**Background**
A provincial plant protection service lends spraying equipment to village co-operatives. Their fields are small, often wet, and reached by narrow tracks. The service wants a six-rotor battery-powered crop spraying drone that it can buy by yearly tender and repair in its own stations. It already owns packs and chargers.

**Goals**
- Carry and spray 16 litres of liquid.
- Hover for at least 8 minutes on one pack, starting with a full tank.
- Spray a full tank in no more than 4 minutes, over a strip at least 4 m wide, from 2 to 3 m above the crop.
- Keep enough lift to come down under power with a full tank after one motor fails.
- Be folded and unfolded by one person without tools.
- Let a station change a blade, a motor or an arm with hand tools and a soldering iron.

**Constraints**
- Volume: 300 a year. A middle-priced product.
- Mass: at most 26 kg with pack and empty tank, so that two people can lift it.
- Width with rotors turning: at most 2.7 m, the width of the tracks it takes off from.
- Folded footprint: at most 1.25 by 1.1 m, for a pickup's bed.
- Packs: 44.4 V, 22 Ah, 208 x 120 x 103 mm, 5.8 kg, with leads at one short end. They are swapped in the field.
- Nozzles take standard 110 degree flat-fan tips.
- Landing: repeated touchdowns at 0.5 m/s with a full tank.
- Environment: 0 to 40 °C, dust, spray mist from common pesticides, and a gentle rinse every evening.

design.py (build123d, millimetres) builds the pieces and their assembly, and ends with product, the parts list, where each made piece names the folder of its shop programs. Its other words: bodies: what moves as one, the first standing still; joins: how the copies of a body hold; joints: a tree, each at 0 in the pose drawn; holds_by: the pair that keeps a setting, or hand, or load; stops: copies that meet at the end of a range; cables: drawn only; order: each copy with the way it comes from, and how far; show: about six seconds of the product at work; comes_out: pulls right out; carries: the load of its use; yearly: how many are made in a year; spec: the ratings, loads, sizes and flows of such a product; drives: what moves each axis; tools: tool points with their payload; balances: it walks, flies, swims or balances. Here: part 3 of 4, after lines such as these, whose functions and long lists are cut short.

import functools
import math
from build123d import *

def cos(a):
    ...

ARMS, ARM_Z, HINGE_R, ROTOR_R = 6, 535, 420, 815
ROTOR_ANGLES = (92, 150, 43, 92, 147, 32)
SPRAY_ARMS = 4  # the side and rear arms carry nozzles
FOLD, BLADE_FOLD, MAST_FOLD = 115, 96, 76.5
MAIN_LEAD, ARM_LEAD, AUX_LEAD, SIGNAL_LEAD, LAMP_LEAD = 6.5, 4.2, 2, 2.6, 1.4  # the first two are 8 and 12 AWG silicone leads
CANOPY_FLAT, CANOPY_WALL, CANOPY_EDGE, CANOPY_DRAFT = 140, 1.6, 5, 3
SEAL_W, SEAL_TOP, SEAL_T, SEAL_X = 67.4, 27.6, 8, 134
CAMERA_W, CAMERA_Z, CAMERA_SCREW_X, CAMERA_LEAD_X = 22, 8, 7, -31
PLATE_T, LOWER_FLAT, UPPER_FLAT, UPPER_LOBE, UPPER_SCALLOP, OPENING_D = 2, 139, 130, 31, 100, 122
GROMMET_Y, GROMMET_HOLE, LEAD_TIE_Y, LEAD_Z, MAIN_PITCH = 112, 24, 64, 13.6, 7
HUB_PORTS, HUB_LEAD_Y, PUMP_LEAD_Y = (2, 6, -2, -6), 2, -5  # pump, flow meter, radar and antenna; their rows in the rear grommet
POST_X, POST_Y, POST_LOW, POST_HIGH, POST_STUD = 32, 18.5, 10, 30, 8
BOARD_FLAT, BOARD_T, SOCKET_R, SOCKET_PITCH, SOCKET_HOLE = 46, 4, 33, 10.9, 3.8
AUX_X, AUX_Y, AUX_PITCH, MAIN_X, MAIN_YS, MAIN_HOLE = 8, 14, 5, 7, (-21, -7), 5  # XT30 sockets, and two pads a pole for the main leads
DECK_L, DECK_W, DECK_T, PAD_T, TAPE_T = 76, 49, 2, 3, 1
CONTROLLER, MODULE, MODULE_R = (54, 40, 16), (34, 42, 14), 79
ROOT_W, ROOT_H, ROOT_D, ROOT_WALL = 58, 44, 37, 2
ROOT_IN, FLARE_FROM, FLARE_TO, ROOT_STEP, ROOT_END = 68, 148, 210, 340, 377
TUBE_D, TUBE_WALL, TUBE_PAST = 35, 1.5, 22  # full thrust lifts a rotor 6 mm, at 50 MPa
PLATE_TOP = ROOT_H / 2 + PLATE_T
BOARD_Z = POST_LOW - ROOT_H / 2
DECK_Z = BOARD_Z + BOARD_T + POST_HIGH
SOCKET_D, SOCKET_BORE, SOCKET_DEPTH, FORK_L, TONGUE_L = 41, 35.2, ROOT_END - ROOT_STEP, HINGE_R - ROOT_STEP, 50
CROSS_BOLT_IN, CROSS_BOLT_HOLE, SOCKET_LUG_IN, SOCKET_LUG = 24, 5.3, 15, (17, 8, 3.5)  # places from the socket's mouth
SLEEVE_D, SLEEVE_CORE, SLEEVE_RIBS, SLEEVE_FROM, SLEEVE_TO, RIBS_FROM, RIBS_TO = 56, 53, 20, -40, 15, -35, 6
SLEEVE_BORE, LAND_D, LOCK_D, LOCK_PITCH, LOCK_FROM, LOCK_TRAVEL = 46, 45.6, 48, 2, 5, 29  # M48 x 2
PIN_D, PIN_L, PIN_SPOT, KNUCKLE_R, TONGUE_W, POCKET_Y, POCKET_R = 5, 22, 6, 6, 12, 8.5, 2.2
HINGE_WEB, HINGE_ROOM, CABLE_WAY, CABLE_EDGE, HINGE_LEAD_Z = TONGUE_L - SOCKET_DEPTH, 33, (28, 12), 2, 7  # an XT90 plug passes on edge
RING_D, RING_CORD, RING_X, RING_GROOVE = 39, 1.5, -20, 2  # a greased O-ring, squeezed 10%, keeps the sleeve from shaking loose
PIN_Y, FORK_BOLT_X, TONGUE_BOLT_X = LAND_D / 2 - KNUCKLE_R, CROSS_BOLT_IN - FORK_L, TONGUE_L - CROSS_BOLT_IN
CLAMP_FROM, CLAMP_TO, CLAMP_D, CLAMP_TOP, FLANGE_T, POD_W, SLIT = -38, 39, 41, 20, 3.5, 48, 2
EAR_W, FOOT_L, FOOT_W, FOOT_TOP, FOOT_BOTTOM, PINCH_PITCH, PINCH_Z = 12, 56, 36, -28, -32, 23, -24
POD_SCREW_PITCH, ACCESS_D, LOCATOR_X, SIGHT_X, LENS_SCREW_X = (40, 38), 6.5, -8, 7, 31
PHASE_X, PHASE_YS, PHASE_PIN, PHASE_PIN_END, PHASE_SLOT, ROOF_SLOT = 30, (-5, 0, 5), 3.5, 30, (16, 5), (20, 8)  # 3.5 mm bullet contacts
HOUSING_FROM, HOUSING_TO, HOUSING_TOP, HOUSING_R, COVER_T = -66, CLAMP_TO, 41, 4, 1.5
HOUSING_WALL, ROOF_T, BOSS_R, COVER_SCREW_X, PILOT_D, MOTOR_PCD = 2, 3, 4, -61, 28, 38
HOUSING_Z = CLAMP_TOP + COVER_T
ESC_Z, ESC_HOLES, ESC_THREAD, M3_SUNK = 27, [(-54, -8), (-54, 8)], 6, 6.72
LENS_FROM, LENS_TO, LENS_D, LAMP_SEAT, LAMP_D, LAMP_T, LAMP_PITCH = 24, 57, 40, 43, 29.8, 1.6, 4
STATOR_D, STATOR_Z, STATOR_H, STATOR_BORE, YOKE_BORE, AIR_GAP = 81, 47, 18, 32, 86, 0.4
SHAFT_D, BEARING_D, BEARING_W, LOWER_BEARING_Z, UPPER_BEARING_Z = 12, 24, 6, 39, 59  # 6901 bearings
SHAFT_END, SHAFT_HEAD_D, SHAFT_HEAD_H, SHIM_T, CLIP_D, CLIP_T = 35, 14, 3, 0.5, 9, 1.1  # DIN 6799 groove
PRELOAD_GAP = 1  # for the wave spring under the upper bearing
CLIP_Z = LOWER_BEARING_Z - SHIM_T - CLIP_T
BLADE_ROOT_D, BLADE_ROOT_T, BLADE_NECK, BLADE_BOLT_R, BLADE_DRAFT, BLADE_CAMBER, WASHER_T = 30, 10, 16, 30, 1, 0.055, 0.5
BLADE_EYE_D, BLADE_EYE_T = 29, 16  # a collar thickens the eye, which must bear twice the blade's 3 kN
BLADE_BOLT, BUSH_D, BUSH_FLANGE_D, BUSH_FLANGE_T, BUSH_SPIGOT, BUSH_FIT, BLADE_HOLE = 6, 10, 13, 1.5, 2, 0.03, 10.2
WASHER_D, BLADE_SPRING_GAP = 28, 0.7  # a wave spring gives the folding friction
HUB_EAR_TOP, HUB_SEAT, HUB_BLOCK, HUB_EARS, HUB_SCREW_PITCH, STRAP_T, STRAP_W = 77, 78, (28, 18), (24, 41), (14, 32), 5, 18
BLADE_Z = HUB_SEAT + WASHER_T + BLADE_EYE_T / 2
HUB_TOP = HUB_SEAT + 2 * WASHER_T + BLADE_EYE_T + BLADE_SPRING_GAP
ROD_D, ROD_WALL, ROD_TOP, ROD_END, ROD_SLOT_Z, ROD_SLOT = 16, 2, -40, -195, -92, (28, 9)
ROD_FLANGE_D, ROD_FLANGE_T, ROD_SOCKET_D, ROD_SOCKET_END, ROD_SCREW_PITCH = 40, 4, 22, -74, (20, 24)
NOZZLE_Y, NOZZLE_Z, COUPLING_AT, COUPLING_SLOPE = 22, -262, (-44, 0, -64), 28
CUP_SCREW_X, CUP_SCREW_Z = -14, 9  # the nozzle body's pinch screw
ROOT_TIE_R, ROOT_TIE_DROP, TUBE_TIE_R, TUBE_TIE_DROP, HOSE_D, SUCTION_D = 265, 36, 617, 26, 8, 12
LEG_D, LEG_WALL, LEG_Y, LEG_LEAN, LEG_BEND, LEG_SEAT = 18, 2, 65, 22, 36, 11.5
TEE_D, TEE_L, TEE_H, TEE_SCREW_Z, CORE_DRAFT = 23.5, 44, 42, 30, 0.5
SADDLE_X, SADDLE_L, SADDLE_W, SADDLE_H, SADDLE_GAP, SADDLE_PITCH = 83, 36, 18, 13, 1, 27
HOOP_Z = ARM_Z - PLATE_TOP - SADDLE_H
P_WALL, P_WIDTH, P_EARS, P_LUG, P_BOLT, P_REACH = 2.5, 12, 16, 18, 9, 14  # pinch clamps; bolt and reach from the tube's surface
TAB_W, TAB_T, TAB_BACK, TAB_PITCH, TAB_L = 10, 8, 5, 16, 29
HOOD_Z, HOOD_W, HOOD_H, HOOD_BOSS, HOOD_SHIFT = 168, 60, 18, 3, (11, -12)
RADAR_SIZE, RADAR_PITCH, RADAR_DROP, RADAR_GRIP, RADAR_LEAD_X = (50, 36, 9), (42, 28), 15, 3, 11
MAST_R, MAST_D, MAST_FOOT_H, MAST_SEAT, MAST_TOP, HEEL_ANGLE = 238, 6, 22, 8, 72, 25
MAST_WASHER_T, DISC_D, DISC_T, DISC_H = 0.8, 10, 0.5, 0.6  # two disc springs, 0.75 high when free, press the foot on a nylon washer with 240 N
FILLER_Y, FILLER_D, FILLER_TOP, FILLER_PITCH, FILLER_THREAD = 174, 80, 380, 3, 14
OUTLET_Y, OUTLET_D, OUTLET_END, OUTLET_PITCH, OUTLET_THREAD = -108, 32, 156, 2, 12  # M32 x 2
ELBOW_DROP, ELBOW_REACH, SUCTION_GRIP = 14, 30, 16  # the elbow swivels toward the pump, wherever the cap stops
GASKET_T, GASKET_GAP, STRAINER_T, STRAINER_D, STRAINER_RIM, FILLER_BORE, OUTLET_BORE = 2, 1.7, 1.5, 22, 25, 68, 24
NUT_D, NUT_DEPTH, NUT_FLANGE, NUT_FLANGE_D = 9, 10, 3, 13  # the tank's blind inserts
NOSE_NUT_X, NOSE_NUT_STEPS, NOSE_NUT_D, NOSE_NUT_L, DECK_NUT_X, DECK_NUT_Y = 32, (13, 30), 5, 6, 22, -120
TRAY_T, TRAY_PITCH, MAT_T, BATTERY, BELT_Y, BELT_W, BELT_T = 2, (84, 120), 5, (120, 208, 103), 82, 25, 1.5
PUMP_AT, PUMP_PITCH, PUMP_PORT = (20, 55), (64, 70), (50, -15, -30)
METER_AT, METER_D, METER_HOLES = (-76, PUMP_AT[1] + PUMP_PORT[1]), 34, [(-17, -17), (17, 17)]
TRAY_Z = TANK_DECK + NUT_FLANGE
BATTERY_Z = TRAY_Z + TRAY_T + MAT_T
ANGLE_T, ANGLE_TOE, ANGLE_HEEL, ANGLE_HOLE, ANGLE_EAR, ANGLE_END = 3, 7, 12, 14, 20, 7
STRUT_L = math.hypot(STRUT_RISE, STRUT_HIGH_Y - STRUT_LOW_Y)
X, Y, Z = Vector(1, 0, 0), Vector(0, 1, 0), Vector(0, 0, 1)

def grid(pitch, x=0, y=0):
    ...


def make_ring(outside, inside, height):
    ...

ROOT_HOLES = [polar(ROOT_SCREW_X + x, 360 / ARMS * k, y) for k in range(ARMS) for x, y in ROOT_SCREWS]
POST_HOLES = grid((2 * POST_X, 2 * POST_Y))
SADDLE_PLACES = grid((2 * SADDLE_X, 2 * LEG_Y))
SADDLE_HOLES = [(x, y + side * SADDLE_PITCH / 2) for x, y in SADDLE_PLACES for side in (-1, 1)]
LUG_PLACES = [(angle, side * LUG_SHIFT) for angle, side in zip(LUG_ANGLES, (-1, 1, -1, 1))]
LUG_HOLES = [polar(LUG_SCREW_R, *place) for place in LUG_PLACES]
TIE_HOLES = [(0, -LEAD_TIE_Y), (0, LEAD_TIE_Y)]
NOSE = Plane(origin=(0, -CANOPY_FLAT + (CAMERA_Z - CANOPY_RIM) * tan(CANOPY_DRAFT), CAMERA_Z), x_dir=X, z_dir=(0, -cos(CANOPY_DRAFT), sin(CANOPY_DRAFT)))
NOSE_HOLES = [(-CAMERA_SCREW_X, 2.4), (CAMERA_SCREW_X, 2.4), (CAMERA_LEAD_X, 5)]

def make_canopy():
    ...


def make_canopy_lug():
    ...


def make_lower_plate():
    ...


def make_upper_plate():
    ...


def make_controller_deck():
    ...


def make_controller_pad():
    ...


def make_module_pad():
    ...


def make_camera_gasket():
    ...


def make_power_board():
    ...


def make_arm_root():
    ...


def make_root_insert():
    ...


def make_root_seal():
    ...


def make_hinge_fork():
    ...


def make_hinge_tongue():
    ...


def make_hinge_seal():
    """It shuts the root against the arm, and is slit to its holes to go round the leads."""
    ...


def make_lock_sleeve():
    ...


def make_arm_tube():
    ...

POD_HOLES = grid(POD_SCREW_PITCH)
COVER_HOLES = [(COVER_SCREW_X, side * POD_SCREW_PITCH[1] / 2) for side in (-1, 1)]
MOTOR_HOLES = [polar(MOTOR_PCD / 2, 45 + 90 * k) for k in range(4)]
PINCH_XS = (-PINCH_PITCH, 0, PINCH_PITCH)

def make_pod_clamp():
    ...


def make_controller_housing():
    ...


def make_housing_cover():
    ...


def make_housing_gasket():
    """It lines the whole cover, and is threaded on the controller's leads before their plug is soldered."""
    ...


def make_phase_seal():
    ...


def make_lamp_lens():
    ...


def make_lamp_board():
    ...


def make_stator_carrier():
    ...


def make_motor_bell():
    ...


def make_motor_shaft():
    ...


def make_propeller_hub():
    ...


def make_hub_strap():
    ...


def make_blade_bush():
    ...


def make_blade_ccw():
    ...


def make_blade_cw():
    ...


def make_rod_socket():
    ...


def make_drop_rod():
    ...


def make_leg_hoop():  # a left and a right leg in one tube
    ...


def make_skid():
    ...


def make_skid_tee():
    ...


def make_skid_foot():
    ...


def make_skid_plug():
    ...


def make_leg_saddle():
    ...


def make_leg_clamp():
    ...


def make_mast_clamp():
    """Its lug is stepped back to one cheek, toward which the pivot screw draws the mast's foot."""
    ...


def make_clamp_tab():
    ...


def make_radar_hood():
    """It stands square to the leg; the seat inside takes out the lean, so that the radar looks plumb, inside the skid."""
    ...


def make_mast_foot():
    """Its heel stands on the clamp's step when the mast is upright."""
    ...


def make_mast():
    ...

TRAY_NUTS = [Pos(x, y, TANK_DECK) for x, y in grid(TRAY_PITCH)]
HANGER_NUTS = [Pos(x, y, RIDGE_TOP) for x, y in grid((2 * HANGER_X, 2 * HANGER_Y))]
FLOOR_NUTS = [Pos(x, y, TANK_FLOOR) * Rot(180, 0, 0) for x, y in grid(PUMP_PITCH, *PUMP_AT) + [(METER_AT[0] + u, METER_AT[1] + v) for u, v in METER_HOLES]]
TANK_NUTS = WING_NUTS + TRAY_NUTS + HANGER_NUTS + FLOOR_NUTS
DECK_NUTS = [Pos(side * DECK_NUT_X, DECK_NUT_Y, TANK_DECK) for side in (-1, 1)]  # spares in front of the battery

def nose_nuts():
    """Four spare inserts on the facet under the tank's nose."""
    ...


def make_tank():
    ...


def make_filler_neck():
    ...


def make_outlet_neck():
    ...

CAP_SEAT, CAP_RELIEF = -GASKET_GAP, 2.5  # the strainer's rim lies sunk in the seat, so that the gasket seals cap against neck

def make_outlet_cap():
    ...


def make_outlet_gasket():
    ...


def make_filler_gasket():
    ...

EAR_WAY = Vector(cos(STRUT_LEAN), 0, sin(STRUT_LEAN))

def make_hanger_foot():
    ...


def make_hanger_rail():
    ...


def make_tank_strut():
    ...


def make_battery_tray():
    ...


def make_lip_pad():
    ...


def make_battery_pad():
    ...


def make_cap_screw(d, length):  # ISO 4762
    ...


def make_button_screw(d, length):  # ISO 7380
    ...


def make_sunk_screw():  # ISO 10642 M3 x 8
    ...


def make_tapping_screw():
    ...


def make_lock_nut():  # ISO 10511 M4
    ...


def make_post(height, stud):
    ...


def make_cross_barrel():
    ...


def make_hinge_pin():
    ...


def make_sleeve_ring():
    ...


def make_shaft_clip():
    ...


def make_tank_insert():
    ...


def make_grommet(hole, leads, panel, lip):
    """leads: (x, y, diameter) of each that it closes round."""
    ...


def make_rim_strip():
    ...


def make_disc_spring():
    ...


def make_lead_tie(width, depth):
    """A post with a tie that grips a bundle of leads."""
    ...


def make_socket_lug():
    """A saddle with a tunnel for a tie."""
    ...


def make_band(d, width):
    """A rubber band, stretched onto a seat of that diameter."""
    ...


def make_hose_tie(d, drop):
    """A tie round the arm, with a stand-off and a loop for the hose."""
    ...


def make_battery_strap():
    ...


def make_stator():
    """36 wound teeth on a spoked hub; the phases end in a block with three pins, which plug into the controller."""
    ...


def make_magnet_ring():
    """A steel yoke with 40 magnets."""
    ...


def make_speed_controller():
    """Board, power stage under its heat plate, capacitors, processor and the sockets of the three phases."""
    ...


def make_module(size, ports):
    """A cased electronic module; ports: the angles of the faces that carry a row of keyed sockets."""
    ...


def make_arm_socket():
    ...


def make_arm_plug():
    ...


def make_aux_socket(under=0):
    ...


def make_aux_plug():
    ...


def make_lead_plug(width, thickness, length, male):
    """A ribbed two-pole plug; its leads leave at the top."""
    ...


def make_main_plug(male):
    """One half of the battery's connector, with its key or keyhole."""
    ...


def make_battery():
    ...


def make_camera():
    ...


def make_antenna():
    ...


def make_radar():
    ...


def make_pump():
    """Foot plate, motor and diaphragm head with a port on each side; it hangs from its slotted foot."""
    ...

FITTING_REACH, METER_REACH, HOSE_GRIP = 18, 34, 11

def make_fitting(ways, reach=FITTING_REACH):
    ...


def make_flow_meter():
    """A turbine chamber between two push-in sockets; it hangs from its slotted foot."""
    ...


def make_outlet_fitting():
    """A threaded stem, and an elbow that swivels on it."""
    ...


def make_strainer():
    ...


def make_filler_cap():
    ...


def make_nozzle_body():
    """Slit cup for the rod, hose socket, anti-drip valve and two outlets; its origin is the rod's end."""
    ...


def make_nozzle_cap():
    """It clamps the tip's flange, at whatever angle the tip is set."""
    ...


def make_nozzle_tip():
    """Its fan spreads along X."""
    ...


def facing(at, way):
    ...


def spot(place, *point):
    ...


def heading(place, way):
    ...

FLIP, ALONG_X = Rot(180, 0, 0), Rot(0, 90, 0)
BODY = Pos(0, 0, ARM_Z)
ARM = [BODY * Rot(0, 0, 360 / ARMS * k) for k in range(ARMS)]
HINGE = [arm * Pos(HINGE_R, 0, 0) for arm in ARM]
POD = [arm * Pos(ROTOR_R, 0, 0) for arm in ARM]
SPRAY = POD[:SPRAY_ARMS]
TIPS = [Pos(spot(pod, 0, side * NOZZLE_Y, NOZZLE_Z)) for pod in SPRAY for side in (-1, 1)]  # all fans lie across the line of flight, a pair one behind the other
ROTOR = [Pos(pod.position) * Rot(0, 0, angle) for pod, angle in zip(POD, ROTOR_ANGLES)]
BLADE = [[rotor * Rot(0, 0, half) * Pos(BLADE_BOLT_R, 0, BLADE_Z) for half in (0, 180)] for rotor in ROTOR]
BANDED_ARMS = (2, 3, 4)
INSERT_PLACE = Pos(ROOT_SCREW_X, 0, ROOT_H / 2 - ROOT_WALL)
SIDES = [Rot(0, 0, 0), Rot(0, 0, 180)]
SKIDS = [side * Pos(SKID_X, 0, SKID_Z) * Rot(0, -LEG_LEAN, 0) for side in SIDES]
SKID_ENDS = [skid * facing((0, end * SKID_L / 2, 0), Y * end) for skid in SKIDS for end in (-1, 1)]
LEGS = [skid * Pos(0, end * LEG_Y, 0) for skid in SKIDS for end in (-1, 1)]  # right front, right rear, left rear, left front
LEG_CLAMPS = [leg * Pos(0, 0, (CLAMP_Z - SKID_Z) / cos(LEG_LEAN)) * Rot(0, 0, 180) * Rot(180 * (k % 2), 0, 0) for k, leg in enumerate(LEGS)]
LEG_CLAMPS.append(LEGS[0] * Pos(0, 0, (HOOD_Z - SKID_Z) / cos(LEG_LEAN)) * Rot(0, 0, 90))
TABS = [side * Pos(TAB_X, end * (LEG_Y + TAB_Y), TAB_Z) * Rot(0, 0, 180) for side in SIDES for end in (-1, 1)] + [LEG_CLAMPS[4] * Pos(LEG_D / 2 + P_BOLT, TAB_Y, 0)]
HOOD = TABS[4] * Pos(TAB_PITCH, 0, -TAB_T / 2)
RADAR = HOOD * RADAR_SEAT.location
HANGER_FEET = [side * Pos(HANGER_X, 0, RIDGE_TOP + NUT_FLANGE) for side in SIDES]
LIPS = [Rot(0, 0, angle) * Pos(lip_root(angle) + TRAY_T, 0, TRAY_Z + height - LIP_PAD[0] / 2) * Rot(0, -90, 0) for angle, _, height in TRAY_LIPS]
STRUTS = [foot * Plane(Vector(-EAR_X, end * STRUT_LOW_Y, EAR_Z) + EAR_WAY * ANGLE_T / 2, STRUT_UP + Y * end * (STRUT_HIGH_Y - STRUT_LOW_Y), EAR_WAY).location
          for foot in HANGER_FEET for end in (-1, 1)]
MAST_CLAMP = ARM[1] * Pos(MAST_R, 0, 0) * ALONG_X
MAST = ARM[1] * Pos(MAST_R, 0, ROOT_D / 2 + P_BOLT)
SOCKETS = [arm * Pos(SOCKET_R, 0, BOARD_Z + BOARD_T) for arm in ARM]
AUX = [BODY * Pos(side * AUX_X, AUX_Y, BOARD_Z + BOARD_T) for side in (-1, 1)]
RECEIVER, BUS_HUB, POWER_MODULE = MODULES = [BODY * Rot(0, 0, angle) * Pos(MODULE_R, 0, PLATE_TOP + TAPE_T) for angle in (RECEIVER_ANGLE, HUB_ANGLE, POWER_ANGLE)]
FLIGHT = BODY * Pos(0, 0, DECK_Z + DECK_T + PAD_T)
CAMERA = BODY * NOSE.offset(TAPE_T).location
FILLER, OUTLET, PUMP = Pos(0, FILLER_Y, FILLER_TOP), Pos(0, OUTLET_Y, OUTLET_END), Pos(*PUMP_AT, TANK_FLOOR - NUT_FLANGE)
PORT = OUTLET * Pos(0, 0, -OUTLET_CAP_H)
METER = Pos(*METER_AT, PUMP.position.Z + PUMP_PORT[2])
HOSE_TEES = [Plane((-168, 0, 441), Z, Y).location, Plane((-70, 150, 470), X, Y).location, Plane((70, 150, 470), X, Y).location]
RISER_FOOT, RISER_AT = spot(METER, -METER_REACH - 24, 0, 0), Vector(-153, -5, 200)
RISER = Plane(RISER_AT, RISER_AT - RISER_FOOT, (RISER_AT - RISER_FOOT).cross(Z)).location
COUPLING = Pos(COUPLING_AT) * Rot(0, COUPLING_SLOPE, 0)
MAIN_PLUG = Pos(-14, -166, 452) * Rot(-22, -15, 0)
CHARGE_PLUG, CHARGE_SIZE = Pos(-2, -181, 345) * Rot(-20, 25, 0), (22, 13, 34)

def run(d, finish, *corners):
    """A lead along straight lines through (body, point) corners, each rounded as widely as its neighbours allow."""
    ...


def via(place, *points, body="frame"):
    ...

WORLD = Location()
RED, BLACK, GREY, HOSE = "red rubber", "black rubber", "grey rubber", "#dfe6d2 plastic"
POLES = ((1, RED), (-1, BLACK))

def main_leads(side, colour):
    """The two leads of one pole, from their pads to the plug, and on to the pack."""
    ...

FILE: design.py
def supply_leads():
    leads, front, down = [], -BATTERY[1] / 2, GROMMET_Y + PUMP_LEAD_Y
    for side, colour in POLES:
        pin = side * AUX_PITCH / 2
        leads += main_leads(side, colour)
        leads.append(run(ARM_LEAD, BLACK, *via(WORLD, (24 + pin, front, 460), (24 + pin, front - 50, 460)), *via(CHARGE_PLUG, (pin, 0, CHARGE_SIZE[2] + 22), (pin, 0, CHARGE_SIZE[2]))))
        leads.append(run(AUX_LEAD, colour, *via(AUX[0], (pin, 0, 14), (pin, 0, 22), (pin - 4, 18 + pin, 22), (pin - 20, 21 + pin, 41)),
                         *via(POWER_MODULE, (-MODULE[0] / 2 - 13, -9 - pin, 7), (-MODULE[0] / 2 - 1, -9 - pin, 7))))
        leads.append(run(AUX_LEAD, colour, *via(AUX[1], (pin, 0, 14), (pin, 0, 22)), *via(BODY, (pin, LEAD_TIE_Y - 14, LEAD_Z), (pin, down, LEAD_Z), (pin, down, -50)), *to_pump(pin)))
    return leads


def to_pump(shift):
    """Down the tank's left rear facet to the back of the pump's motor."""
    return via(Pos(0, shift, 0), (-125, 140, 385), (-132, 150, 275), (-95, 140, 185)) + via(PUMP, (-shift, 95 + shift, -30), (-shift, PUMP_PORT[1] + 84, -30))


def from_hub(y, drop):
    """From a socket of the bus hub down through the rear grommet."""
    start = spot(BUS_HUB, MODULE[0] / 2 + 1, y, 7)
    return via(WORLD, tuple(start), (start.X, GROMMET_Y + HUB_LEAD_Y, start.Z), (start.X, GROMMET_Y + HUB_LEAD_Y, ARM_Z - drop))


def signal_leads():
    inner, port = -MODULE[0] / 2 - 1, CONTROLLER[2] / 2
    links = []
    for core, colour in ((2, RED), (0, GREY), (-2, BLACK)):
        links += [run(1.6, colour, *via(RECEIVER, (inner, core, 7)), *via(FLIGHT, (core, -CONTROLLER[1] / 2 - 1, port))),
                  run(1.6, colour, *via(BUS_HUB, (inner, -core, 7)), *via(FLIGHT, (core, CONTROLLER[1] / 2 + 1, port))),
                  run(1.6, colour, *via(POWER_MODULE, (inner, 9 - core, 7), (inner - 20, 9 - core, 7)), *via(FLIGHT, (-CONTROLLER[0] / 2 - 1, 8 + core, port)))]
    loop = [(-28, -122, 34), (-45, -70, 44), (0, -45, 48), (45, -70, 44), (30, -114, 33)]  # lets the canopy be set aside
    for z in (4.4, 5.6):
        links.append(run(1.1, BLACK, *via(CAMERA * Pos(0, z - 5, 0), (-CAMERA_W / 2, 0, 5), (CAMERA_LEAD_X, 0, 5), (CAMERA_LEAD_X, 0, -7 - z)),
                         *via(BODY * Pos(0, z - 5, z - 5), *loop), *via(RECEIVER, (34, 8, z), (-inner, 8, z))))
    pump, meter, radar, antenna = HUB_PORTS
    return links + [
        run(SIGNAL_LEAD, BLACK, *from_hub(pump, 52), *to_pump(7)),
        run(SIGNAL_LEAD, BLACK, *from_hub(meter, 42), *via(WORLD, (-130, 128, 385), (-142, 138, 275), (-105, 125, 185)), *via(METER, (0, 50, 10), (0, METER_D / 2, 10))),
        run(SIGNAL_LEAD, BLACK, *from_hub(radar, 52), *via(WORLD, (100, 100, 470), (135, -50, 445)), *via(LEGS[0], (0, 14, 380), (0, 16, 250)),
            *via(HOOD * Pos(*HOOD_SHIFT), (RADAR_LEAD_X, 0, 40), (RADAR_LEAD_X, 0, -RADAR_DROP))),
        run(SIGNAL_LEAD, BLACK, *from_hub(antenna, 40), *via(ARM[1], (155, 38, -40), (190, 24, 5), (MAST_R - 12, 12, 20)),
            *via(MAST, (0, 8, 26), (2, 4.5, 42), (4, 8, MAST_TOP - 10), (4, 8, MAST_TOP + 2), body="mast")),
    ]


def hoses():
    seat, clear = FITTING_REACH - HOSE_GRIP, FITTING_REACH + 28
    x, y, z = PUMP_PORT
    left, rear_left, rear_right = HOSE_TEES
    lines = [
        run(SUCTION_D, HOSE, *via(PORT, (0, ELBOW_REACH - SUCTION_GRIP, -ELBOW_DROP), (0, ELBOW_REACH + 38, -ELBOW_DROP)), *via(PUMP, (100, y - 80, z - 10), (100, y, z), (x - SUCTION_GRIP, y, z))),
        run(HOSE_D, HOSE, *via(PUMP, (16 - x, y, z)), *via(METER, (METER_REACH - HOSE_GRIP, 0, 0))),
        run(HOSE_D, HOSE, *via(METER, (HOSE_GRIP - METER_REACH, 0, 0)), *via(WORLD, RISER_FOOT), *via(RISER, (-seat, 0, 0))),
        run(HOSE_D, HOSE, *via(RISER, (seat, 0, 0), (clear - 8, 0, 0)), *via(WORLD, (-194, -20, 272)), *via(left, (-clear, 0, 0), (-seat, 0, 0))),
        run(HOSE_D, HOSE, *via(left, (0, 0, seat), (0, 0, 110)), *via(rear_left, (-clear - 15, 0, 0), (-seat, 0, 0))),
        run(HOSE_D, HOSE, *via(rear_left, (seat, 0, 0)), *via(rear_right, (-seat, 0, 0))),
    ]
    starts = [via(rear_right, (seat, 0, 0), (clear + 15, 0, 0)) + via(WORLD, (165, 100, 445), (165, 0, 450), (200, 0, ARM_Z - ROOT_TIE_DROP)),
              via(rear_right, (0, 0, seat), (0, 0, 30)) + via(ARM[1], (ROOT_TIE_R - 18, 0, -ROOT_TIE_DROP)),
              via(rear_left, (0, 0, seat), (0, 0, 30)) + via(ARM[2], (ROOT_TIE_R - 18, 0, -ROOT_TIE_DROP)),
              via(left, (seat, 0, 0), (ARM_Z - ROOT_TIE_DROP - left.position.Z, 0, 0))]
    for k, start in enumerate(starts):
        arm, coupling = f"arm {k + 1}", POD[k] * COUPLING
        lines.append(run(HOSE_D, HOSE, *start, *via(ARM[k], (ROOT_TIE_R, 0, -ROOT_TIE_DROP)),
                         *via(ARM[k], (TUBE_TIE_R - 130, 0, -38), (TUBE_TIE_R - 20, 0, -TUBE_TIE_DROP), (TUBE_TIE_R + 55, 0, -TUBE_TIE_DROP), body=arm),
                         *via(coupling, (-clear, 0, 0), (-seat, 0, 0), body=arm)))
        lines.append(run(HOSE_D, HOSE, *via(coupling, (seat, 0, 0), (-COUPLING_AT[0] / cos(COUPLING_SLOPE), 0, 0), body=arm), *via(POD[k], (0, 0, ROD_END - HOSE_GRIP), body=arm)))
    return lines


# ---------------------------------------------------------------- bodies, joins, joints and order
def of(name, k, count=1):
    """The copies of a piece that belong to the k-th set."""
    return [f"{name}-{k * count + i + 1}" for i in range(count)]


def every(name, count):
    return of(name, 0, count)


def blades(k):
    return of("Blade CCW" if k % 2 else "Blade CW", k // 2, 2)


def put(copies, way, travel, place=WORLD):
    return {"put": [copies] if isinstance(copies, str) else copies, "from": heading(place, way), "travel": travel}


def first(copy):
    return {"put": [copy]}


def group(name, steps, way, travel, place=WORLD):
    return [{"group": name, "steps": steps}, put("@" + name, way, travel, place)]


def laid(copies, how):
    return {"put": copies, "in_place": how}


ON_ARM = {"Hinge tongue": 1, "Arm tube": 1, "Tube barrel": 1, "Tube bolt": 1, "Pod clamp": 1, "Pinch screw": 3, "Locating screw": 2, "Lens screw": 2, "Lamp lens": 1,
          "Lamp board": 1, "Housing cover": 1, "Controller housing": 1, "Housing screw": 4, "Cover screw": 2, "Speed controller": 1, "Stator carrier": 1,
          "Controller screw": 2, "Motor screw": 4, "Stator": 1, "Bearing outer ring": 2, "Bearing spring": 1, "Phase seal": 1, "Housing gasket": 1, "Tongue lug": 1}
ON_SPRAY_ARM = {"Rod socket": 1, "Rod screw": 4, "Drop rod": 1, "Nozzle body": 1, "Cup screw": 1, "Nozzle cap": 2, "Nozzle tip": 2, "Hose coupling": 1, "Tube tie": 1}
ON_ROTOR = {"Motor bell": 1, "Magnet ring": 1, "Motor shaft": 1, "Bearing inner ring": 2, "Shaft shim": 1, "Shaft clip": 1, "Propeller hub": 1, "Hub screw": 4,
            "Bearing spacer": 1, "Blade washer": 4, "Blade spring": 2, "Blade bush": 2, "Hub strap": 1, "Blade bolt": 2}
LOCK_THREAD = SLEEVE_TO - LOCK_FROM
PARKED = {f"rotor {k + 1}": (360 / ARMS * k + 90 - angle + 180) % 360 - 180 for k, angle in enumerate(ROTOR_ANGLES)}  # hubs across their arms
BLADES_IN = {f"blade {k + 1}{half}": way * 86 for k in range(ARMS) for half, way in (("a", 1), ("b", -1))}
UNSCREWED = {f"lock {k + 1}.{motion}": value for k in range(ARMS) for motion, value in (("turn", 360 * LOCK_THREAD / LOCK_PITCH), ("slide", LOCK_THREAD))}
DRAWN_BACK = {f"lock {k + 1}.slide": LOCK_TRAVEL for k in range(ARMS)}


def arm_bodies(k):
    n, on_arm = k + 1, ON_ARM | (ON_SPRAY_ARM if k < SPRAY_ARMS else {})
    return {f"arm {n}": [copy for name, count in on_arm.items() for copy in of(name, k, count)],
            f"sleeve {n}": of("Lock sleeve", k) + (of("Sleeve band", BANDED_ARMS.index(k)) if k in BANDED_ARMS else []),
            f"rotor {n}": [copy for name, count in ON_ROTOR.items() for copy in of(name, k, count)],
            f"blade {n}a": blades(k)[:1], f"blade {n}b": blades(k)[1:]}


def arm_joins(k):
    pairs = [("Hinge fork", "Arm root", "glue"), ("Hinge pin", "Hinge fork", "press"), ("Root seal", "Arm root", "glue"), ("Arm tube", "Hinge tongue", "glue"),
             ("Pod clamp", "Arm tube", "clamp"), ("Lamp board", "Lamp lens", "glue"), ("Fork lug", "Hinge fork", "glue"), ("Tongue lug", "Hinge tongue", "glue"),
             ("Hinge seal", "Hinge fork", "press"), ("Phase seal", "Controller housing", "press"),
             ("Stator", "Stator carrier", "glue"), ("Magnet ring", "Motor bell", "glue"), ("Motor shaft", "Motor bell", "press"), ("Arm plug", "Arm socket", "press")]
    if k < SPRAY_ARMS:
        pairs += [("Drop rod", "Rod socket", "glue"), ("Nozzle body", "Drop rod", "clamp"), ("Root tie", "Arm root", "tie"), ("Tube tie", "Arm tube", "tie")]
    return ([[f"{a}-{k + 1}", f"{b}-{k + 1}", how] for a, b, how in pairs] + [[f"Arm socket-{k + 1}", "Power board-1", "solder"]]
            + [[of("Bearing outer ring", k, 2)[0], f"Stator carrier-{k + 1}", "press"], [of("Bearing inner ring", k, 2)[1], f"Motor shaft-{k + 1}", "press"]]
            + [[copy, f"{seat}-{k + 1}", how] for name, seat, how in (("Root insert", "Arm root", "glue"), ("Blade bush", "Propeller hub", "press")) for copy in of(name, k, 2)])


def arm_joints(k):
    n, following = k + 1, (k + 1) % ARMS + 1
    return [
        # the arms fold together, each into the room that the next one leaves; only the sleeve holds one, and only when it is straight
        {"name": f"fold {n}", "type": "hinge", "on": "frame", "moves": f"arm {n}", "at": spot(HINGE[k], 0, PIN_Y, 0), "axis": Z, "range": [0, FOLD],
         "after": {**PARKED, **BLADES_IN, **DRAWN_BACK, f"fold {following}": 85}},
        # the sleeve turns and slides on the fork, between its cone and the cross bolt's heads; over the last 10 mm it screws onto the tongue
        {"name": f"lock {n}", "type": "turn-slide", "on": "frame", "moves": f"sleeve {n}", "at": HINGE[k].position, "axis": heading(ARM[k], -X),
         "range": [0, LOCK_TRAVEL], "holds_by": [f"Sleeve O-ring-{n}", f"Lock sleeve-{n}"]},
        {"name": f"rotor {n}", "type": "hinge", "on": f"arm {n}", "moves": f"rotor {n}", "at": spot(POD[k], 0, 0, UPPER_BEARING_Z), "axis": Z},
        *[{"name": f"blade {n}{half}", "type": "hinge", "on": f"rotor {n}", "moves": f"blade {n}{half}", "at": place.position, "axis": Z,
           "range": [-BLADE_FOLD, BLADE_FOLD], "holds_by": [washer, blade]} for half, place, blade, washer in zip("ab", BLADE[k], blades(k), of("Blade washer", k, 4)[2:])],
    ]


def root_steps(k):
    n, arm = k + 1, ARM[k]
    steps = [first(f"Arm root-{n}"), put(of("Root insert", k, 2), -X, 70, arm)]
    if k == 1:
        steps += [put("Mast clamp-1", X, 160, arm), put("Collar screw-1", Y, 30, arm)]
    hinge = [first(f"Hinge fork-{n}"), put(f"Sleeve O-ring-{n}", -X, 70, arm), put(f"Hinge seal-{n}", X, 25, arm), put(f"Hinge tongue-{n}", X, 30, arm),
             put(f"Hinge pin-{n}", Z, 45), put(f"Lock sleeve-{n}", -X, 100, arm)]
    steps += [*group(f"hinge {n}", hinge, X, 50, arm), put(f"Root barrel-{n}", Y, 50, arm), put(f"Root bolt-{n}", -Y, 20, arm), put([f"Fork lug-{n}", f"Tongue lug-{n}"], -Z, 15)]
    return group(f"root {n}", steps, Z, 70)

def pod_steps(k):
    """Motor, controller housing, clamp and lamp, built on the bench and pushed onto the tube."""
    n, pod = k + 1, POD[k]
    lower, upper = zip(of("Bearing outer ring", k, 2), of("Bearing inner ring", k, 2))
    bell = [first(f"Motor bell-{n}"), put(f"Motor shaft-{n}", Z, 50), put(list(upper), -Z, 40), put(f"Bearing spacer-{n}", -Z, 40), put(f"Magnet ring-{n}", -Z, 50)]
    motor = [first(f"Stator carrier-{n}"), put(list(lower), -Z, 20), put(f"Bearing spring-{n}", Z, 20), put(f"Stator-{n}", Z, 40), *group(f"bell {n}", bell, Z, 50),
             put(f"Shaft shim-{n}", -Z, 15), put(f"Shaft clip-{n}", -X, 60, pod)]
    lamp = [first(f"Lamp lens-{n}"), put(f"Lamp board-{n}", -X, 30, pod)]
    steps = [first(f"Controller housing-{n}"), put(f"Phase seal-{n}", Z, 10), *group(f"motor {n}", motor, Z, 20), put(of("Motor screw", k, 4), -Z, 40),
             put(f"Speed controller-{n}", -Z, 30), put(of("Controller screw", k, 2), Z, 50), put(f"Housing gasket-{n}", -Z, 20),
             put(f"Housing cover-{n}", -Z, 20), put(of("Cover screw", k, 2), -Z, 20),
             put(f"Pod clamp-{n}", -Z, 20), put(of("Housing screw", k, 4), -Z, 75),
             *group(f"lamp {n}", lamp, X, 30, pod), *[put(copy, way, 15, pod) for copy, way in zip(of("Lens screw", k, 2), (Y, -Y))]]
    return (group(f"pod {n}", steps, X, 110, pod) + [put(copy, way, 15, pod) for copy, way in zip(of("Locating screw", k, 2), (Y, -Y))]
            + [put(of("Pinch screw", k, 3), Y, 40, pod)])


def arm_steps(k):
    n, arm = k + 1, ARM[k]
    return [put(f"Arm tube-{n}", X, 50, arm), put(f"Tube barrel-{n}", Y, 50, arm), put(f"Tube bolt-{n}", -Y, 20, arm)] + pod_steps(k)


def nozzle_steps(k):
    n = k + 1
    rod = [first(f"Rod socket-{n}"), put(f"Drop rod-{n}", -Z, 50)]
    return group(f"rod {n}", rod, -Z, 30) + [put(of("Rod screw", k, 4), -Z, 20), put(f"Nozzle body-{n}", -Z, 30), put(of("Nozzle tip", k, 2), -Z, 20), put(of("Nozzle cap", k, 2), -Z, 30),
                                             put(f"Cup screw-{n}", Y, 40, POD[k]), laid([f"Root tie-{n}", f"Tube tie-{n}"], "tied"), put(f"Hose coupling-{n}", Y, 40, POD[k])]


def propeller_steps(k):
    n, washers = k + 1, of("Blade washer", k, 4)
    hub = [first(f"Propeller hub-{n}"), put(of("Blade bush", k, 2), -Z, 30)]
    return [*group(f"hub {n}", hub, Z, 20), put(of("Hub screw", k, 4), Z, 30), put(washers[:2], Z, 20), put(blades(k), Z, 40),
            put(washers[2:], Z, 20), put(of("Blade spring", k, 2), Z, 20), put(f"Hub strap-{n}", Z, 20), put(of("Blade bolt", k, 2), Z, 30)]


def gear_steps():
    steps = [put(every("Leg saddle", 4), -Z, 30), put(every("Leg hoop", 2), -Z, 40), put(of("Leg saddle", 1, 4), -Z, 30),
             put(every("Saddle bolt", 8), Z, 80), put(every("Saddle nut", 8), -Z, 15)]
    steps += [put(f"Leg clamp-{k + 1}", -Z, 330, leg) for k, leg in enumerate(LEGS + LEGS[:1])]
    for k, skid in enumerate(SKIDS):
        rail = [first(f"Skid-{k + 1}")]
        for name, travel in (("Skid tee", 240), ("Skid foot", 130), ("Skid plug", 20)):
            rail += [put(copy, way, travel, skid) for copy, way in zip(of(name, k, 2), (-Y, Y))]
        steps += group(f"skid {k + 1}", rail, -Z, 50, skid) + [put(of("Tee screw", k, 4), X, 20, skid)]
    return steps


def hanger_steps(k):
    steps = [first(f"Hanger rail-{k + 1}"), put(of("Tank strut", k, 2), EAR_WAY, 30, SIDES[k]), put(f"Hanger foot-{k + 1}", -EAR_WAY, 30, SIDES[k]),
             put(of("Strut screw", k, 4), -EAR_WAY, 20, SIDES[k])]
    return group(f"hanger {k + 1}", steps, -Z, 40)


def tank_steps():
    inserts = every("Tank insert", len(TANK_NUTS))
    steps = [first("Tank-1"), put("Filler neck-1", Z, 30), put("Outlet neck-1", -Z, 30),
             put(inserts[:-len(FLOOR_NUTS)] + every("Deck insert", 2), Z, 40), put(inserts[-len(FLOOR_NUTS):], -Z, 40), put(every("Nose insert", 4), Z, 20, nose_nuts()[0]),
             put("Battery tray-1", Z, 40), put(every("Tray screw", 4), Z, 30), put("Battery pad-1", Z, 40), put(every("Lip pad", len(LIPS)), Z, 40),
             *group("outlet", [first("Outlet cap-1"), put("Strainer-1", Z, 30), put("Outlet gasket-1", Z, 50)], -Z, 60), put("Outlet fitting-1", -Z, 30),
             put(["Pump-1", "Flow meter-1"], -Z, 70), put(every("Pump screw", len(FLOOR_NUTS)), -Z, 70),
             *group("filler", [first("Filler cap-1"), put("Filler gasket-1", -Z, 30)], Z, 30)]
    return group("tank", steps, -Z, 400) + [put(every("Tab screw", 4), Z, 25), put(every("Hanger screw", 4), Z, 25)]


def canopy_steps():
    steps = [first("Canopy-1")]
    for k in range(len(LUG_PLACES)):
        steps += [put(of("Canopy lug", k), -Z, 30), put(of("Lug insert", k), -Z, 20)]
    steps += [put("Camera gasket-1", Z, 20, CAMERA), put("Camera-1", Z, 20, CAMERA), put(every("Camera screw", 2), -Z, 15, CAMERA), put("Nose grommet-1", Z, 20, CAMERA)]
    return group("canopy", steps, Z, 140) + [{"put": of("Canopy screw", k), "path": [[0, 0, -15], [7 * x, 7 * y, 0]]} for k, (x, y) in enumerate(LUG_HOLES)]


def spin(turns):
    """Rotors 1, 3 and 5 turn clockwise, and all come to rest across their arms."""
    return {name: angle + (360 if k % 2 else -360) * turns for k, (name, angle) in enumerate(PARKED.items())}


def made(name, material, finish, **more):
    return {name: {"folder": name.lower().replace(" ", "_"), "material": material, "finish": finish, **more}}


def unit(name, finish, grams, material="ABS", **more):
    return {"bought": name, "finish": finish, "material": material, "grams": grams, **more}


def thread(male, d, pitch, start, end):
    return {"male": male, "d": d, "pitch": pitch, "from": list(start), "to": list(end)}


def standard(size, *names, finish="stainless steel"):
    return {name: {"bought": size, "finish": finish} for name in names}


if __name__ == "__main__":
    root, root_insert, root_seal, fork, tongue = make_arm_root(), make_root_insert(), make_root_seal(), make_hinge_fork(), make_hinge_tongue()
    sleeve, tube, pin, barrel = make_lock_sleeve(), make_arm_tube(), make_hinge_pin(), make_cross_barrel()
    pod_clamp, housing, cover, lens, lamp, esc = make_pod_clamp(), make_controller_housing(), make_housing_cover(), make_lamp_lens(), make_lamp_board(), make_speed_controller()
    carrier, stator, magnet_ring, bell, shaft, clip = make_stator_carrier(), make_stator(), make_magnet_ring(), make_motor_bell(), make_motor_shaft(), make_shaft_clip()
    outer_ring, inner_ring, shim = make_ring(BEARING_D, 16, BEARING_W), make_ring(15.8, SHAFT_D, BEARING_W), make_ring(15.5, SHAFT_D + 0.1, SHIM_T)
    hub, strap, blade_cw, blade_ccw, washer = make_propeller_hub(), make_hub_strap(), make_blade_cw(), make_blade_ccw(), make_ring(WASHER_D, BLADE_HOLE, WASHER_T)
    rod_socket, rod, nozzle, nozzle_cap = make_rod_socket(), make_drop_rod(), make_nozzle_body(), make_nozzle_cap()
    coupling, hose_tee, root_tie, tube_tie = make_fitting((X, -X)), make_fitting((X, -X, Z)), make_hose_tie(ROOT_D, ROOT_TIE_DROP), make_hose_tie(TUBE_D, TUBE_TIE_DROP)
    hoop, skid, tee, foot, plug, saddle = make_leg_hoop(), make_skid(), make_skid_tee(), make_skid_foot(), make_skid_plug(), make_leg_saddle()
    leg_clamp, tab, strut, hanger_foot, hanger_rail = make_leg_clamp(), make_clamp_tab(), make_tank_strut(), make_hanger_foot(), make_hanger_rail()
    lug, lug_insert, nose_insert, tank_insert = make_canopy_lug(), make_ring(5, 4, -8), make_ring(NOSE_NUT_D, 4, -NOSE_NUT_L), make_tank_insert()
    main_grommet = make_grommet(GROMMET_HOLE, [(x, y, MAIN_LEAD) for x, y in grid((MAIN_PITCH, MAIN_PITCH))], PLATE_T, 2)
    grommet = make_grommet(GROMMET_HOLE, [(x, HUB_LEAD_Y, SIGNAL_LEAD) for x in HUB_PORTS] + [(side * AUX_PITCH / 2, PUMP_LEAD_Y, AUX_LEAD) for side in (-1, 1)], PLATE_T, 2)
    hinge_seal, phase_seal, housing_gasket, socket_lug, tip = make_hinge_seal(), make_phase_seal(), make_housing_gasket(), make_socket_lug(), make_nozzle_tip()
    bearing_spring, bearing_spacer = make_ring(BEARING_D - 0.3, 20, PRELOAD_GAP), make_ring(15, SHAFT_D + 0.1, UPPER_BEARING_Z - LOWER_BEARING_Z - BEARING_W)
    blade_spring, disc_spring, lip_pad = make_ring(STRAP_W, BLADE_HOLE, BLADE_SPRING_GAP), make_disc_spring(), make_lip_pad()
    low_post, high_post, module_pad, belt = make_post(POST_LOW, 0), make_post(POST_HIGH, POST_STUD), make_module_pad(), make_battery_strap()
    arm_socket, arm_plug, aux_socket, aux_plug = make_arm_socket(), make_arm_plug(), make_aux_socket(), make_aux_plug()
    nut, tapping, sleeve_band = make_lock_nut(), make_tapping_screw(), make_band(SLEEVE_CORE, 7)
    bush, sleeve_ring, sunk_screw = make_blade_bush(), make_sleeve_ring(), make_sunk_screw()
    cap, button = make_cap_screw, make_button_screw

    assembly = Compound(children=[
        BODY * Pos(0, 0, -PLATE_TOP) * make_lower_plate(),  # Lower plate-1
        BODY * Pos(0, 0, ROOT_H / 2) * make_upper_plate(),  # Upper plate-1
        BODY * make_canopy(),  # Canopy-1
        *[BODY * Rot(0, 0, angle) * Pos(0, shift, 0) * lug for angle, shift in LUG_PLACES],  # Canopy lug
        *[BODY * Pos(x, y, -ROOT_H / 2) * FLIP * lug_insert for x, y in LUG_HOLES],  # Lug insert
        *[BODY * Pos(x, y, -PLATE_TOP) * FLIP * button(4, 10) for x, y in LUG_HOLES],  # Canopy screw
        CAMERA * FLIP * make_camera_gasket(),  # Camera gasket-1
        CAMERA * make_camera(),  # Camera-1
        *[CAMERA * Pos(side * CAMERA_SCREW_X, 0, -TAPE_T - CANOPY_WALL) * FLIP * cap(2, 6) for side in (-1, 1)],  # Camera screw
        BODY * Pos(0, -GROMMET_Y, -PLATE_TOP) * main_grommet,  # Main grommet-1
        BODY * Pos(0, GROMMET_Y, -PLATE_TOP) * grommet,  # Grommet-1
        BODY * Pos(0, 0, -ROOT_H / 2) * make_rim_strip(),  # Rim strip-1
        BODY * NOSE.location * Pos(CAMERA_LEAD_X, 0, -CANOPY_WALL) * make_grommet(NOSE_HOLES[-1][1], [(0, 0, 2.4)], CANOPY_WALL, 1),  # Nose grommet-1
        BODY * Pos(*TIE_HOLES[0], -ROOT_H / 2) * make_lead_tie(13.6, 13.6),  # Main tie-1
        BODY * Pos(*TIE_HOLES[1], -ROOT_H / 2) * make_lead_tie(7.1, 2.1),  # Aux tie-1
        *[BODY * Pos(x, y, -PLATE_TOP) * FLIP * button(4, 10) for x, y in TIE_HOLES],  # Tie screw
        *[BODY * Pos(x, y, -ROOT_H / 2) * low_post for x, y in POST_HOLES],  # Board post
        BODY * Pos(0, 0, BOARD_Z) * make_power_board(),  # Power board-1
        *[place * arm_socket for place in SOCKETS],  # Arm socket
        *[place * arm_plug for place in SOCKETS],  # Arm plug
        *[place * aux_socket for place in AUX],  # Aux socket
        *[place * aux_plug for place in AUX],  # Aux plug
        *[BODY * Pos(x, y, BOARD_Z + BOARD_T) * high_post for x, y in POST_HOLES],  # Deck post
        BODY * Pos(0, 0, DECK_Z) * make_controller_deck(),  # Controller deck-1
        *[BODY * Pos(x, y, DECK_Z + DECK_T) * button(4, 8) for x, y in POST_HOLES],  # Deck screw
        FLIGHT * Pos(0, 0, -PAD_T) * make_controller_pad(),  # Controller pad-1
        FLIGHT * make_module(CONTROLLER, (0, 90, 180, 270)),  # Flight controller-1
        *[place * Pos(0, 0, -TAPE_T) * module_pad for place in MODULES],  # Module pad
        RECEIVER * make_module(MODULE, (0, 180)),  # Receiver-1
        BUS_HUB * make_module(MODULE, (0, 180)),  # Bus hub-1
        POWER_MODULE * make_module(MODULE, (180,)),  # Power module-1
        MAST_CLAMP * make_mast_clamp(),  # Mast clamp-1
        MAST_CLAMP * facing((ROOT_D / 2 + P_BOLT, P_EARS / 2, 0), Y) * cap(4, 16),  # Collar screw-1
        MAST * facing((0, TAB_W / 2 + 2 * DISC_H, 0), Y) * cap(4, 22),  # Mast screw-1
        *[MAST * facing((0, TAB_W / 2 + DISC_H, 0), way) * disc_spring for way in (-Y, Y)],  # Mast spring
        MAST * facing((0, -TAB_W / 2, 0), -Y) * make_ring(9, 4.3, MAST_WASHER_T),  # Mast washer-1
        MAST * facing((0, -P_LUG / 2, 0), -Y) * nut,  # Mast nut-1
        MAST * make_mast_foot(),  # Mast foot-1
        MAST * make_mast(),  # Mast-1
        MAST * Pos(0, 0, MAST_TOP) * make_antenna(),  # Antenna-1

        *[arm * root for arm in ARM],  # Arm root
        *[arm * Rot(half, 0, 0) * INSERT_PLACE * root_insert for arm in ARM for half in (0, 180)],  # Root insert
        *[BODY * Rot(half, 0, 0) * Pos(x, y, PLATE_TOP) * button(4, 10) for half in (180, 0) for x, y in ROOT_HOLES],  # Root screw
        *[arm * Plane.YZ.offset(SEAL_X).location * root_seal for arm in ARM],  # Root seal
        *[hinge * fork for hinge in HINGE],  # Hinge fork
        *[hinge * tongue for hinge in HINGE],  # Hinge tongue
        *[hinge * Pos(0, PIN_Y, -PIN_L / 2) * pin for hinge in HINGE],  # Hinge pin
        *[hinge * Pos(RING_X, 0, 0) * ALONG_X * sleeve_ring for hinge in HINGE],  # Sleeve O-ring
        *[hinge * sleeve for hinge in HINGE],  # Lock sleeve
        *[hinge * Plane.YZ.offset(1 - HINGE_WEB).location * hinge_seal for hinge in HINGE],  # Hinge seal
        *[hinge * Pos(SOCKET_LUG_IN - FORK_L, 0, 0) * socket_lug for hinge in HINGE],  # Fork lug
        *[hinge * Pos(TONGUE_L - SOCKET_LUG_IN, 0, 0) * socket_lug for hinge in HINGE],  # Tongue lug
        *[hinge * facing((FORK_BOLT_X, SOCKET_D / 2, 0), Y) * barrel for hinge in HINGE],  # Root barrel
        *[hinge * facing((FORK_BOLT_X, -SOCKET_D / 2, 0), -Y) * button(4, 10) for hinge in HINGE],  # Root bolt
        *[hinge * facing((TONGUE_BOLT_X, SOCKET_D / 2, 0), Y) * barrel for hinge in HINGE],  # Tube barrel
        *[hinge * facing((TONGUE_BOLT_X, -SOCKET_D / 2, 0), -Y) * button(4, 10) for hinge in HINGE],  # Tube bolt
        *[HINGE[k] * Pos(RIBS_TO + 1, 0, 0) * ALONG_X * sleeve_band for k in BANDED_ARMS],  # Sleeve band
        ARM[5] * Pos(FLARE_TO, 0, 0) * ALONG_X * make_band(ROOT_D, 8),  # Root band-1
        *[pod * tube for pod in POD],  # Arm tube

        *[pod * pod_clamp for pod in POD],  # Pod clamp
        *[pod * facing((x, EAR_W / 2, PINCH_Z), Y) * cap(3, 12) for pod in POD for x in PINCH_XS],  # Pinch screw
        *[pod * facing((LOCATOR_X, side * CLAMP_D / 2, 0), Y * side) * button(3, 5) for pod in POD for side in (1, -1)],  # Locating screw
        *[pod * facing((LENS_SCREW_X, side * CLAMP_D / 2, 0), Y * side) * button(3, 5) for pod in POD for side in (1, -1)],  # Lens screw
        *[pod * lens for pod in POD],  # Lamp lens
        *[pod * Pos(LAMP_SEAT - LAMP_T, 0, 0) * ALONG_X * lamp for pod in POD],  # Lamp board
        *[pod * Pos(0, 0, CLAMP_TOP) * cover for pod in POD],  # Housing cover
        *[pod * housing for pod in POD],  # Controller housing
        *[pod * Pos(0, 0, HOUSING_Z) * housing_gasket for pod in POD],  # Housing gasket
        *[pod * Pos(PHASE_X, 0, HOUSING_TOP - ROOF_T) * phase_seal for pod in POD],  # Phase seal
        *[pod * Pos(x, y, CLAMP_TOP - FLANGE_T) * FLIP * cap(3, 12) for pod in POD for x, y in POD_HOLES],  # Housing screw
        *[pod * Pos(x, y, CLAMP_TOP) * FLIP * button(3, 8) for pod in POD for x, y in COVER_HOLES],  # Cover screw
        *[pod * esc for pod in POD],  # Speed controller
        *[pod * Pos(x, y, HOUSING_TOP) * sunk_screw for pod in POD for x, y in ESC_HOLES],  # Controller screw
        *[pod * carrier for pod in POD],  # Stator carrier
        *[pod * Pos(x, y, HOUSING_TOP - ROOF_T) * FLIP * button(4, 8) for pod in POD for x, y in MOTOR_HOLES],  # Motor screw
        *[pod * Pos(0, 0, STATOR_Z) * stator for pod in POD],  # Stator
        *[pod * Pos(0, 0, z) * outer_ring for pod in POD for z in (LOWER_BEARING_Z, UPPER_BEARING_Z)],  # Bearing outer ring
        *[pod * Pos(0, 0, z) * inner_ring for pod in POD for z in (LOWER_BEARING_Z, UPPER_BEARING_Z)],  # Bearing inner ring
        *[pod * Pos(0, 0, UPPER_BEARING_Z - PRELOAD_GAP) * bearing_spring for pod in POD],  # Bearing spring
        *[pod * Pos(0, 0, LOWER_BEARING_Z + BEARING_W) * bearing_spacer for pod in POD],  # Bearing spacer
        *[rotor * bell for rotor in ROTOR],  # Motor bell
        *[rotor * magnet_ring for rotor in ROTOR],  # Magnet ring
        *[rotor * shaft for rotor in ROTOR],  # Motor shaft
        *[rotor * Pos(0, 0, CLIP_Z + CLIP_T) * shim for rotor in ROTOR],  # Shaft shim
        *[pod * Pos(0, 0, CLIP_Z) * clip for pod in POD],  # Shaft clip
        *[rotor * hub for rotor in ROTOR],  # Propeller hub
        *[rotor * Pos(x, y, HUB_EAR_TOP) * cap(3, 10) for rotor in ROTOR for x, y in grid(HUB_SCREW_PITCH)],  # Hub screw
        *[rotor * Pos(side * BLADE_BOLT_R, 0, z) * washer for rotor in ROTOR for z in (HUB_SEAT, BLADE_Z + BLADE_EYE_T / 2) for side in (1, -1)],  # Blade washer
        *[rotor * Pos(side * BLADE_BOLT_R, 0, HUB_TOP - BLADE_SPRING_GAP) * blade_spring for rotor in ROTOR for side in (1, -1)],  # Blade spring
        *[rotor * Pos(side * BLADE_BOLT_R, 0, 0) * bush for rotor in ROTOR for side in (1, -1)],  # Blade bush
        *[place * blade_cw for pair in BLADE[0::2] for place in pair],  # Blade CW
        *[place * blade_ccw for pair in BLADE[1::2] for place in pair],  # Blade CCW
        *[rotor * Pos(0, 0, HUB_TOP) * strap for rotor in ROTOR],  # Hub strap
        *[rotor * Pos(side * BLADE_BOLT_R, 0, HUB_TOP + STRAP_T) * button(BLADE_BOLT, 16) for rotor in ROTOR for side in (1, -1)],  # Blade bolt

        *[pod * rod_socket for pod in SPRAY],  # Rod socket
        *[pod * Pos(x, y, FOOT_BOTTOM - ROD_FLANGE_T) * FLIP * cap(3, 8) for pod in SPRAY for x, y in grid(ROD_SCREW_PITCH)],  # Rod screw
        *[pod * rod for pod in SPRAY],  # Drop rod
        *[pod * Pos(0, 0, ROD_END) * nozzle for pod in SPRAY],  # Nozzle body
        *[pod * facing((CUP_SCREW_X, EAR_W / 2, ROD_END + CUP_SCREW_Z), Y) * cap(3, 12) for pod in SPRAY],  # Cup screw
        *[pod * Pos(0, side * NOZZLE_Y, NOZZLE_Z) * nozzle_cap for pod in SPRAY for side in (-1, 1)],  # Nozzle cap
        *[place * tip for place in TIPS],  # Nozzle tip
        *[place * coupling for place in [pod * COUPLING for pod in SPRAY] + [RISER]],  # Hose coupling
        *[arm * Pos(ROOT_TIE_R, 0, 0) * root_tie for arm in ARM[:SPRAY_ARMS]],  # Root tie
        *[arm * Pos(TUBE_TIE_R, 0, 0) * tube_tie for arm in ARM[:SPRAY_ARMS]],  # Tube tie
        *[place * hose_tee for place in HOSE_TEES],  # Hose tee

        *[Pos(0, end * LEG_Y, 0) * hoop for end in (-1, 1)],  # Leg hoop
        *[Pos(x, y, HOOP_Z) * Rot(half, 0, 0) * saddle for half in (0, 180) for x, y in SADDLE_PLACES],  # Leg saddle
        *[BODY * Pos(x, y, -ROOT_H / 2) * cap(4, 35) for x, y in SADDLE_HOLES],  # Saddle bolt
        *[Pos(x, y, HOOP_Z - SADDLE_H) * FLIP * nut for x, y in SADDLE_HOLES],  # Saddle nut
        *[place * skid for place in SKIDS],  # Skid
        *[leg * tee for leg in LEGS],  # Skid tee
        *[leg * facing(at, X) * tapping for leg in LEGS for at in ((TEE_D / 2 + 0.25, 0, 0), (TEE_D / 2, 0, TEE_SCREW_Z))],  # Tee screw
        *[end * FLIP * foot for end in SKID_ENDS],  # Skid foot
        *[end * plug for end in SKID_ENDS],  # Skid plug
        *[place * leg_clamp for place in LEG_CLAMPS],  # Leg clamp
        *[place * facing((LEG_D / 2 + P_BOLT, P_EARS / 2 + TAB_W, 0), Y) * cap(4, 25) for place in LEG_CLAMPS],  # Clamp screw
        *[place * tab for place in TABS],  # Clamp tab
        *[place * Pos(TAB_PITCH, 0, TAB_T / 2) * cap(4, 16) for place in TABS],  # Tab screw
        HOOD * make_radar_hood(),  # Radar hood-1
        HOOD * lug_insert,  # Hood insert-1
        RADAR * make_radar(),  # Radar-1
        *[RADAR * Pos(x, y, RADAR_GRIP) * button(3, 8) for x, y in grid(RADAR_PITCH)],  # Radar screw

        make_tank(),  # Tank-1
        *[place * tank_insert for place in TANK_NUTS],  # Tank insert
        *[place * nose_insert for place in nose_nuts()],  # Nose insert
        *[place * nose_insert for place in DECK_NUTS],  # Deck insert
        FILLER * make_filler_neck(),  # Filler neck-1
        OUTLET * FLIP * make_outlet_neck(),  # Outlet neck-1
        FILLER * make_filler_cap(),  # Filler cap-1
        FILLER * Pos(0, 0, GASKET_GAP - GASKET_T) * make_filler_gasket(),  # Filler gasket-1
        OUTLET * make_outlet_cap(),  # Outlet cap-1
        OUTLET * Pos(0, 0, -GASKET_GAP) * make_outlet_gasket(),  # Outlet gasket-1
        OUTLET * Pos(0, 0, CAP_SEAT - STRAINER_T) * make_strainer(),  # Strainer-1
        PORT * make_outlet_fitting(),  # Outlet fitting-1
        PUMP * make_pump(),  # Pump-1
        *[place * Pos(0, 0, NUT_FLANGE + 3) * button(4, 10) for place in FLOOR_NUTS],  # Pump screw
        METER * make_flow_meter(),  # Flow meter-1
        *[place * hanger_foot for place in HANGER_FEET],  # Hanger foot
        *[side * Pos(POST_X, 0, ARM_Z - PLATE_TOP) * Rot(0, 180, 0) * hanger_rail for side in SIDES],  # Hanger rail
        *[place * strut for place in STRUTS],  # Tank strut
        *[place * Pos(x, 0, -ANGLE_T) * FLIP * button(4, 8) for place in STRUTS for x in (0, STRUT_L)],  # Strut screw
        *[place * Pos(0, 0, NUT_FLANGE + ANGLE_T) * button(4, 10) for place in HANGER_NUTS],  # Hanger screw
        *[BODY * Pos(x, y, -PLATE_TOP - ANGLE_T) * FLIP * button(4, 10) for x, y in POST_HOLES],  # Rail screw
        Pos(0, 0, TRAY_Z) * make_battery_tray(),  # Battery tray-1
        *[place * Pos(0, 0, NUT_FLANGE + TRAY_T) * button(4, 10) for place in TRAY_NUTS],  # Tray screw
        Pos(0, 0, TRAY_Z + TRAY_T) * make_battery_pad(),  # Battery pad-1
        *[place * lip_pad for place in LIPS],  # Lip pad
        Pos(0, 0, BATTERY_Z) * make_battery(),  # Battery-1
        *[Pos(0, end * BELT_Y, TRAY_Z) * belt for end in (-1, 1)],  # Battery strap
        MAIN_PLUG * make_main_plug(True),  # Main plug-1
        MAIN_PLUG * FLIP * make_main_plug(False),  # Battery plug-1
        CHARGE_PLUG * make_lead_plug(*CHARGE_SIZE, False),  # Charge plug-1
    ])

ALLOY, PROFILE, SHEET, LAMINATE, NYLON = "aluminium 6061-T6", "aluminium 6063-T6", "aluminium 5052-H32", "phenolic laminate", "PA6-GF30"
CARBON, ANODISED, SILVER, YELLOW, NATURAL = "#2b2d31 plastic", "black anodised", "aluminium", "#e8a512 plastic", "#eef0f2 plastic"
SPRING = "stainless spring steel 301"
MOTOR = "frameless brushless outrunner motor 8118, 100 rpm/V, 44.4 V 2800 W, with pin terminals"

product = {
    "name": "Six-rotor crop spraying drone, 16 litres",
    "yearly": 300,
    "pieces": {
        **made("Lower plate", ALLOY, ANODISED),
        **made("Upper plate", ALLOY, ANODISED),
        **made("Controller deck", LAMINATE, CARBON),
        **made("Canopy", "ASA", "#0a8cf0 plastic"),
        **made("Canopy lug", "ABS", "black plastic"),
        **made("Camera gasket", "rubber EPDM", BLACK),
        **made("Power board", "FR4", "black plastic"),
        **made("Controller pad", "foam", "dark grey foam"),
        **made("Module pad", "foam", "dark grey foam"),
        **made("Mast clamp", ALLOY, ANODISED),
        **made("Mast foot", ALLOY, ANODISED),
        **made("Mast", "aluminium 7075-T6", ANODISED),
        **made("Arm root", "aluminium A356", "#2b2d31 paint"),
        **made("Root insert", ALLOY, SILVER),
        **made("Root seal", "rubber EPDM", BLACK),
        **made("Hinge fork", ALLOY, ANODISED),

        **made("Hinge tongue", ALLOY, ANODISED, threads=[thread(True, LOCK_D, LOCK_PITCH, X * LOCK_FROM, X * SLEEVE_TO)]),
        **made("Lock sleeve", PROFILE, ANODISED, threads=[thread(False, LOCK_D, LOCK_PITCH, X * LOCK_FROM, X * SLEEVE_TO)]),
        **made("Hinge seal", "rubber EPDM", BLACK),
        **made("Arm tube", ALLOY, ANODISED),
        **made("Pod clamp", PROFILE, SILVER),
        **made("Lamp lens", "PC", "clear"),
        **made("Lamp board", "FR4", "white plastic"),
        **made("Housing cover", SHEET, SILVER),
        **made("Controller housing", ALLOY, SILVER),
        **made("Housing gasket", "rubber EPDM", BLACK),
        **made("Phase seal", "silicone", BLACK),
        **made("Stator carrier", ALLOY, ANODISED),
        **made("Motor bell", ALLOY, SILVER),
        **made("Motor shaft", "stainless steel 303", "stainless steel"),
        **made("Propeller hub", ALLOY, ANODISED),
        **made("Hub strap", ALLOY, ANODISED),
        **made("Blade bush", "stainless steel 303", "stainless steel"),
        **made("Blade CW", NYLON, "#5d616c plastic"),
        **made("Blade CCW", NYLON, "#5d616c plastic"),
        **made("Rod socket", ALLOY, ANODISED),
        **made("Drop rod", ALLOY, ANODISED),
        **made("Leg hoop", "aluminium 7075-T6", ANODISED),
        **made("Leg saddle", PROFILE, ANODISED),
        **made("Skid", ALLOY, ANODISED),
        **made("Skid tee", NYLON, "black plastic"),
        **made("Skid foot", "rubber EPDM", "dark grey rubber"),
        **made("Skid plug", "rubber EPDM", BLACK),
        **made("Leg clamp", ALLOY, ANODISED),
        **made("Clamp tab", ALLOY, ANODISED),
        **made("Radar hood", "PA12", "black plastic"),
        **made("Tank", "HDPE", NATURAL),
        **made("Filler neck", "HDPE", NATURAL, threads=[thread(True, FILLER_D, FILLER_PITCH, Z * 0, Z * -FILLER_THREAD)]),
        **made("Outlet neck", "HDPE", NATURAL, threads=[thread(True, OUTLET_D, OUTLET_PITCH, Z * 0, Z * -OUTLET_THREAD)]),
        **made("Filler gasket", "rubber FKM", BLACK),
        **made("Outlet gasket", "rubber FKM", BLACK),
        **made("Outlet cap", "acetal (POM)", "black plastic", threads=[thread(False, OUTLET_D, OUTLET_PITCH, Z * CAP_RELIEF, Z * OUTLET_THREAD)]),
        **made("Hanger foot", PROFILE, ANODISED),
        **made("Hanger rail", PROFILE, ANODISED),
        **made("Tank strut", ALLOY, ANODISED),
        **made("Battery tray", SHEET, ANODISED),
        **made("Battery pad", "foam", "dark grey foam"),
        **made("Lip pad", "rubber EPDM", BLACK),

        # Machine screws go in with medium threadlocker, which no join lists
        **standard("ISO7380 M4x8", "Deck screw", "Motor screw", "Strut screw"),
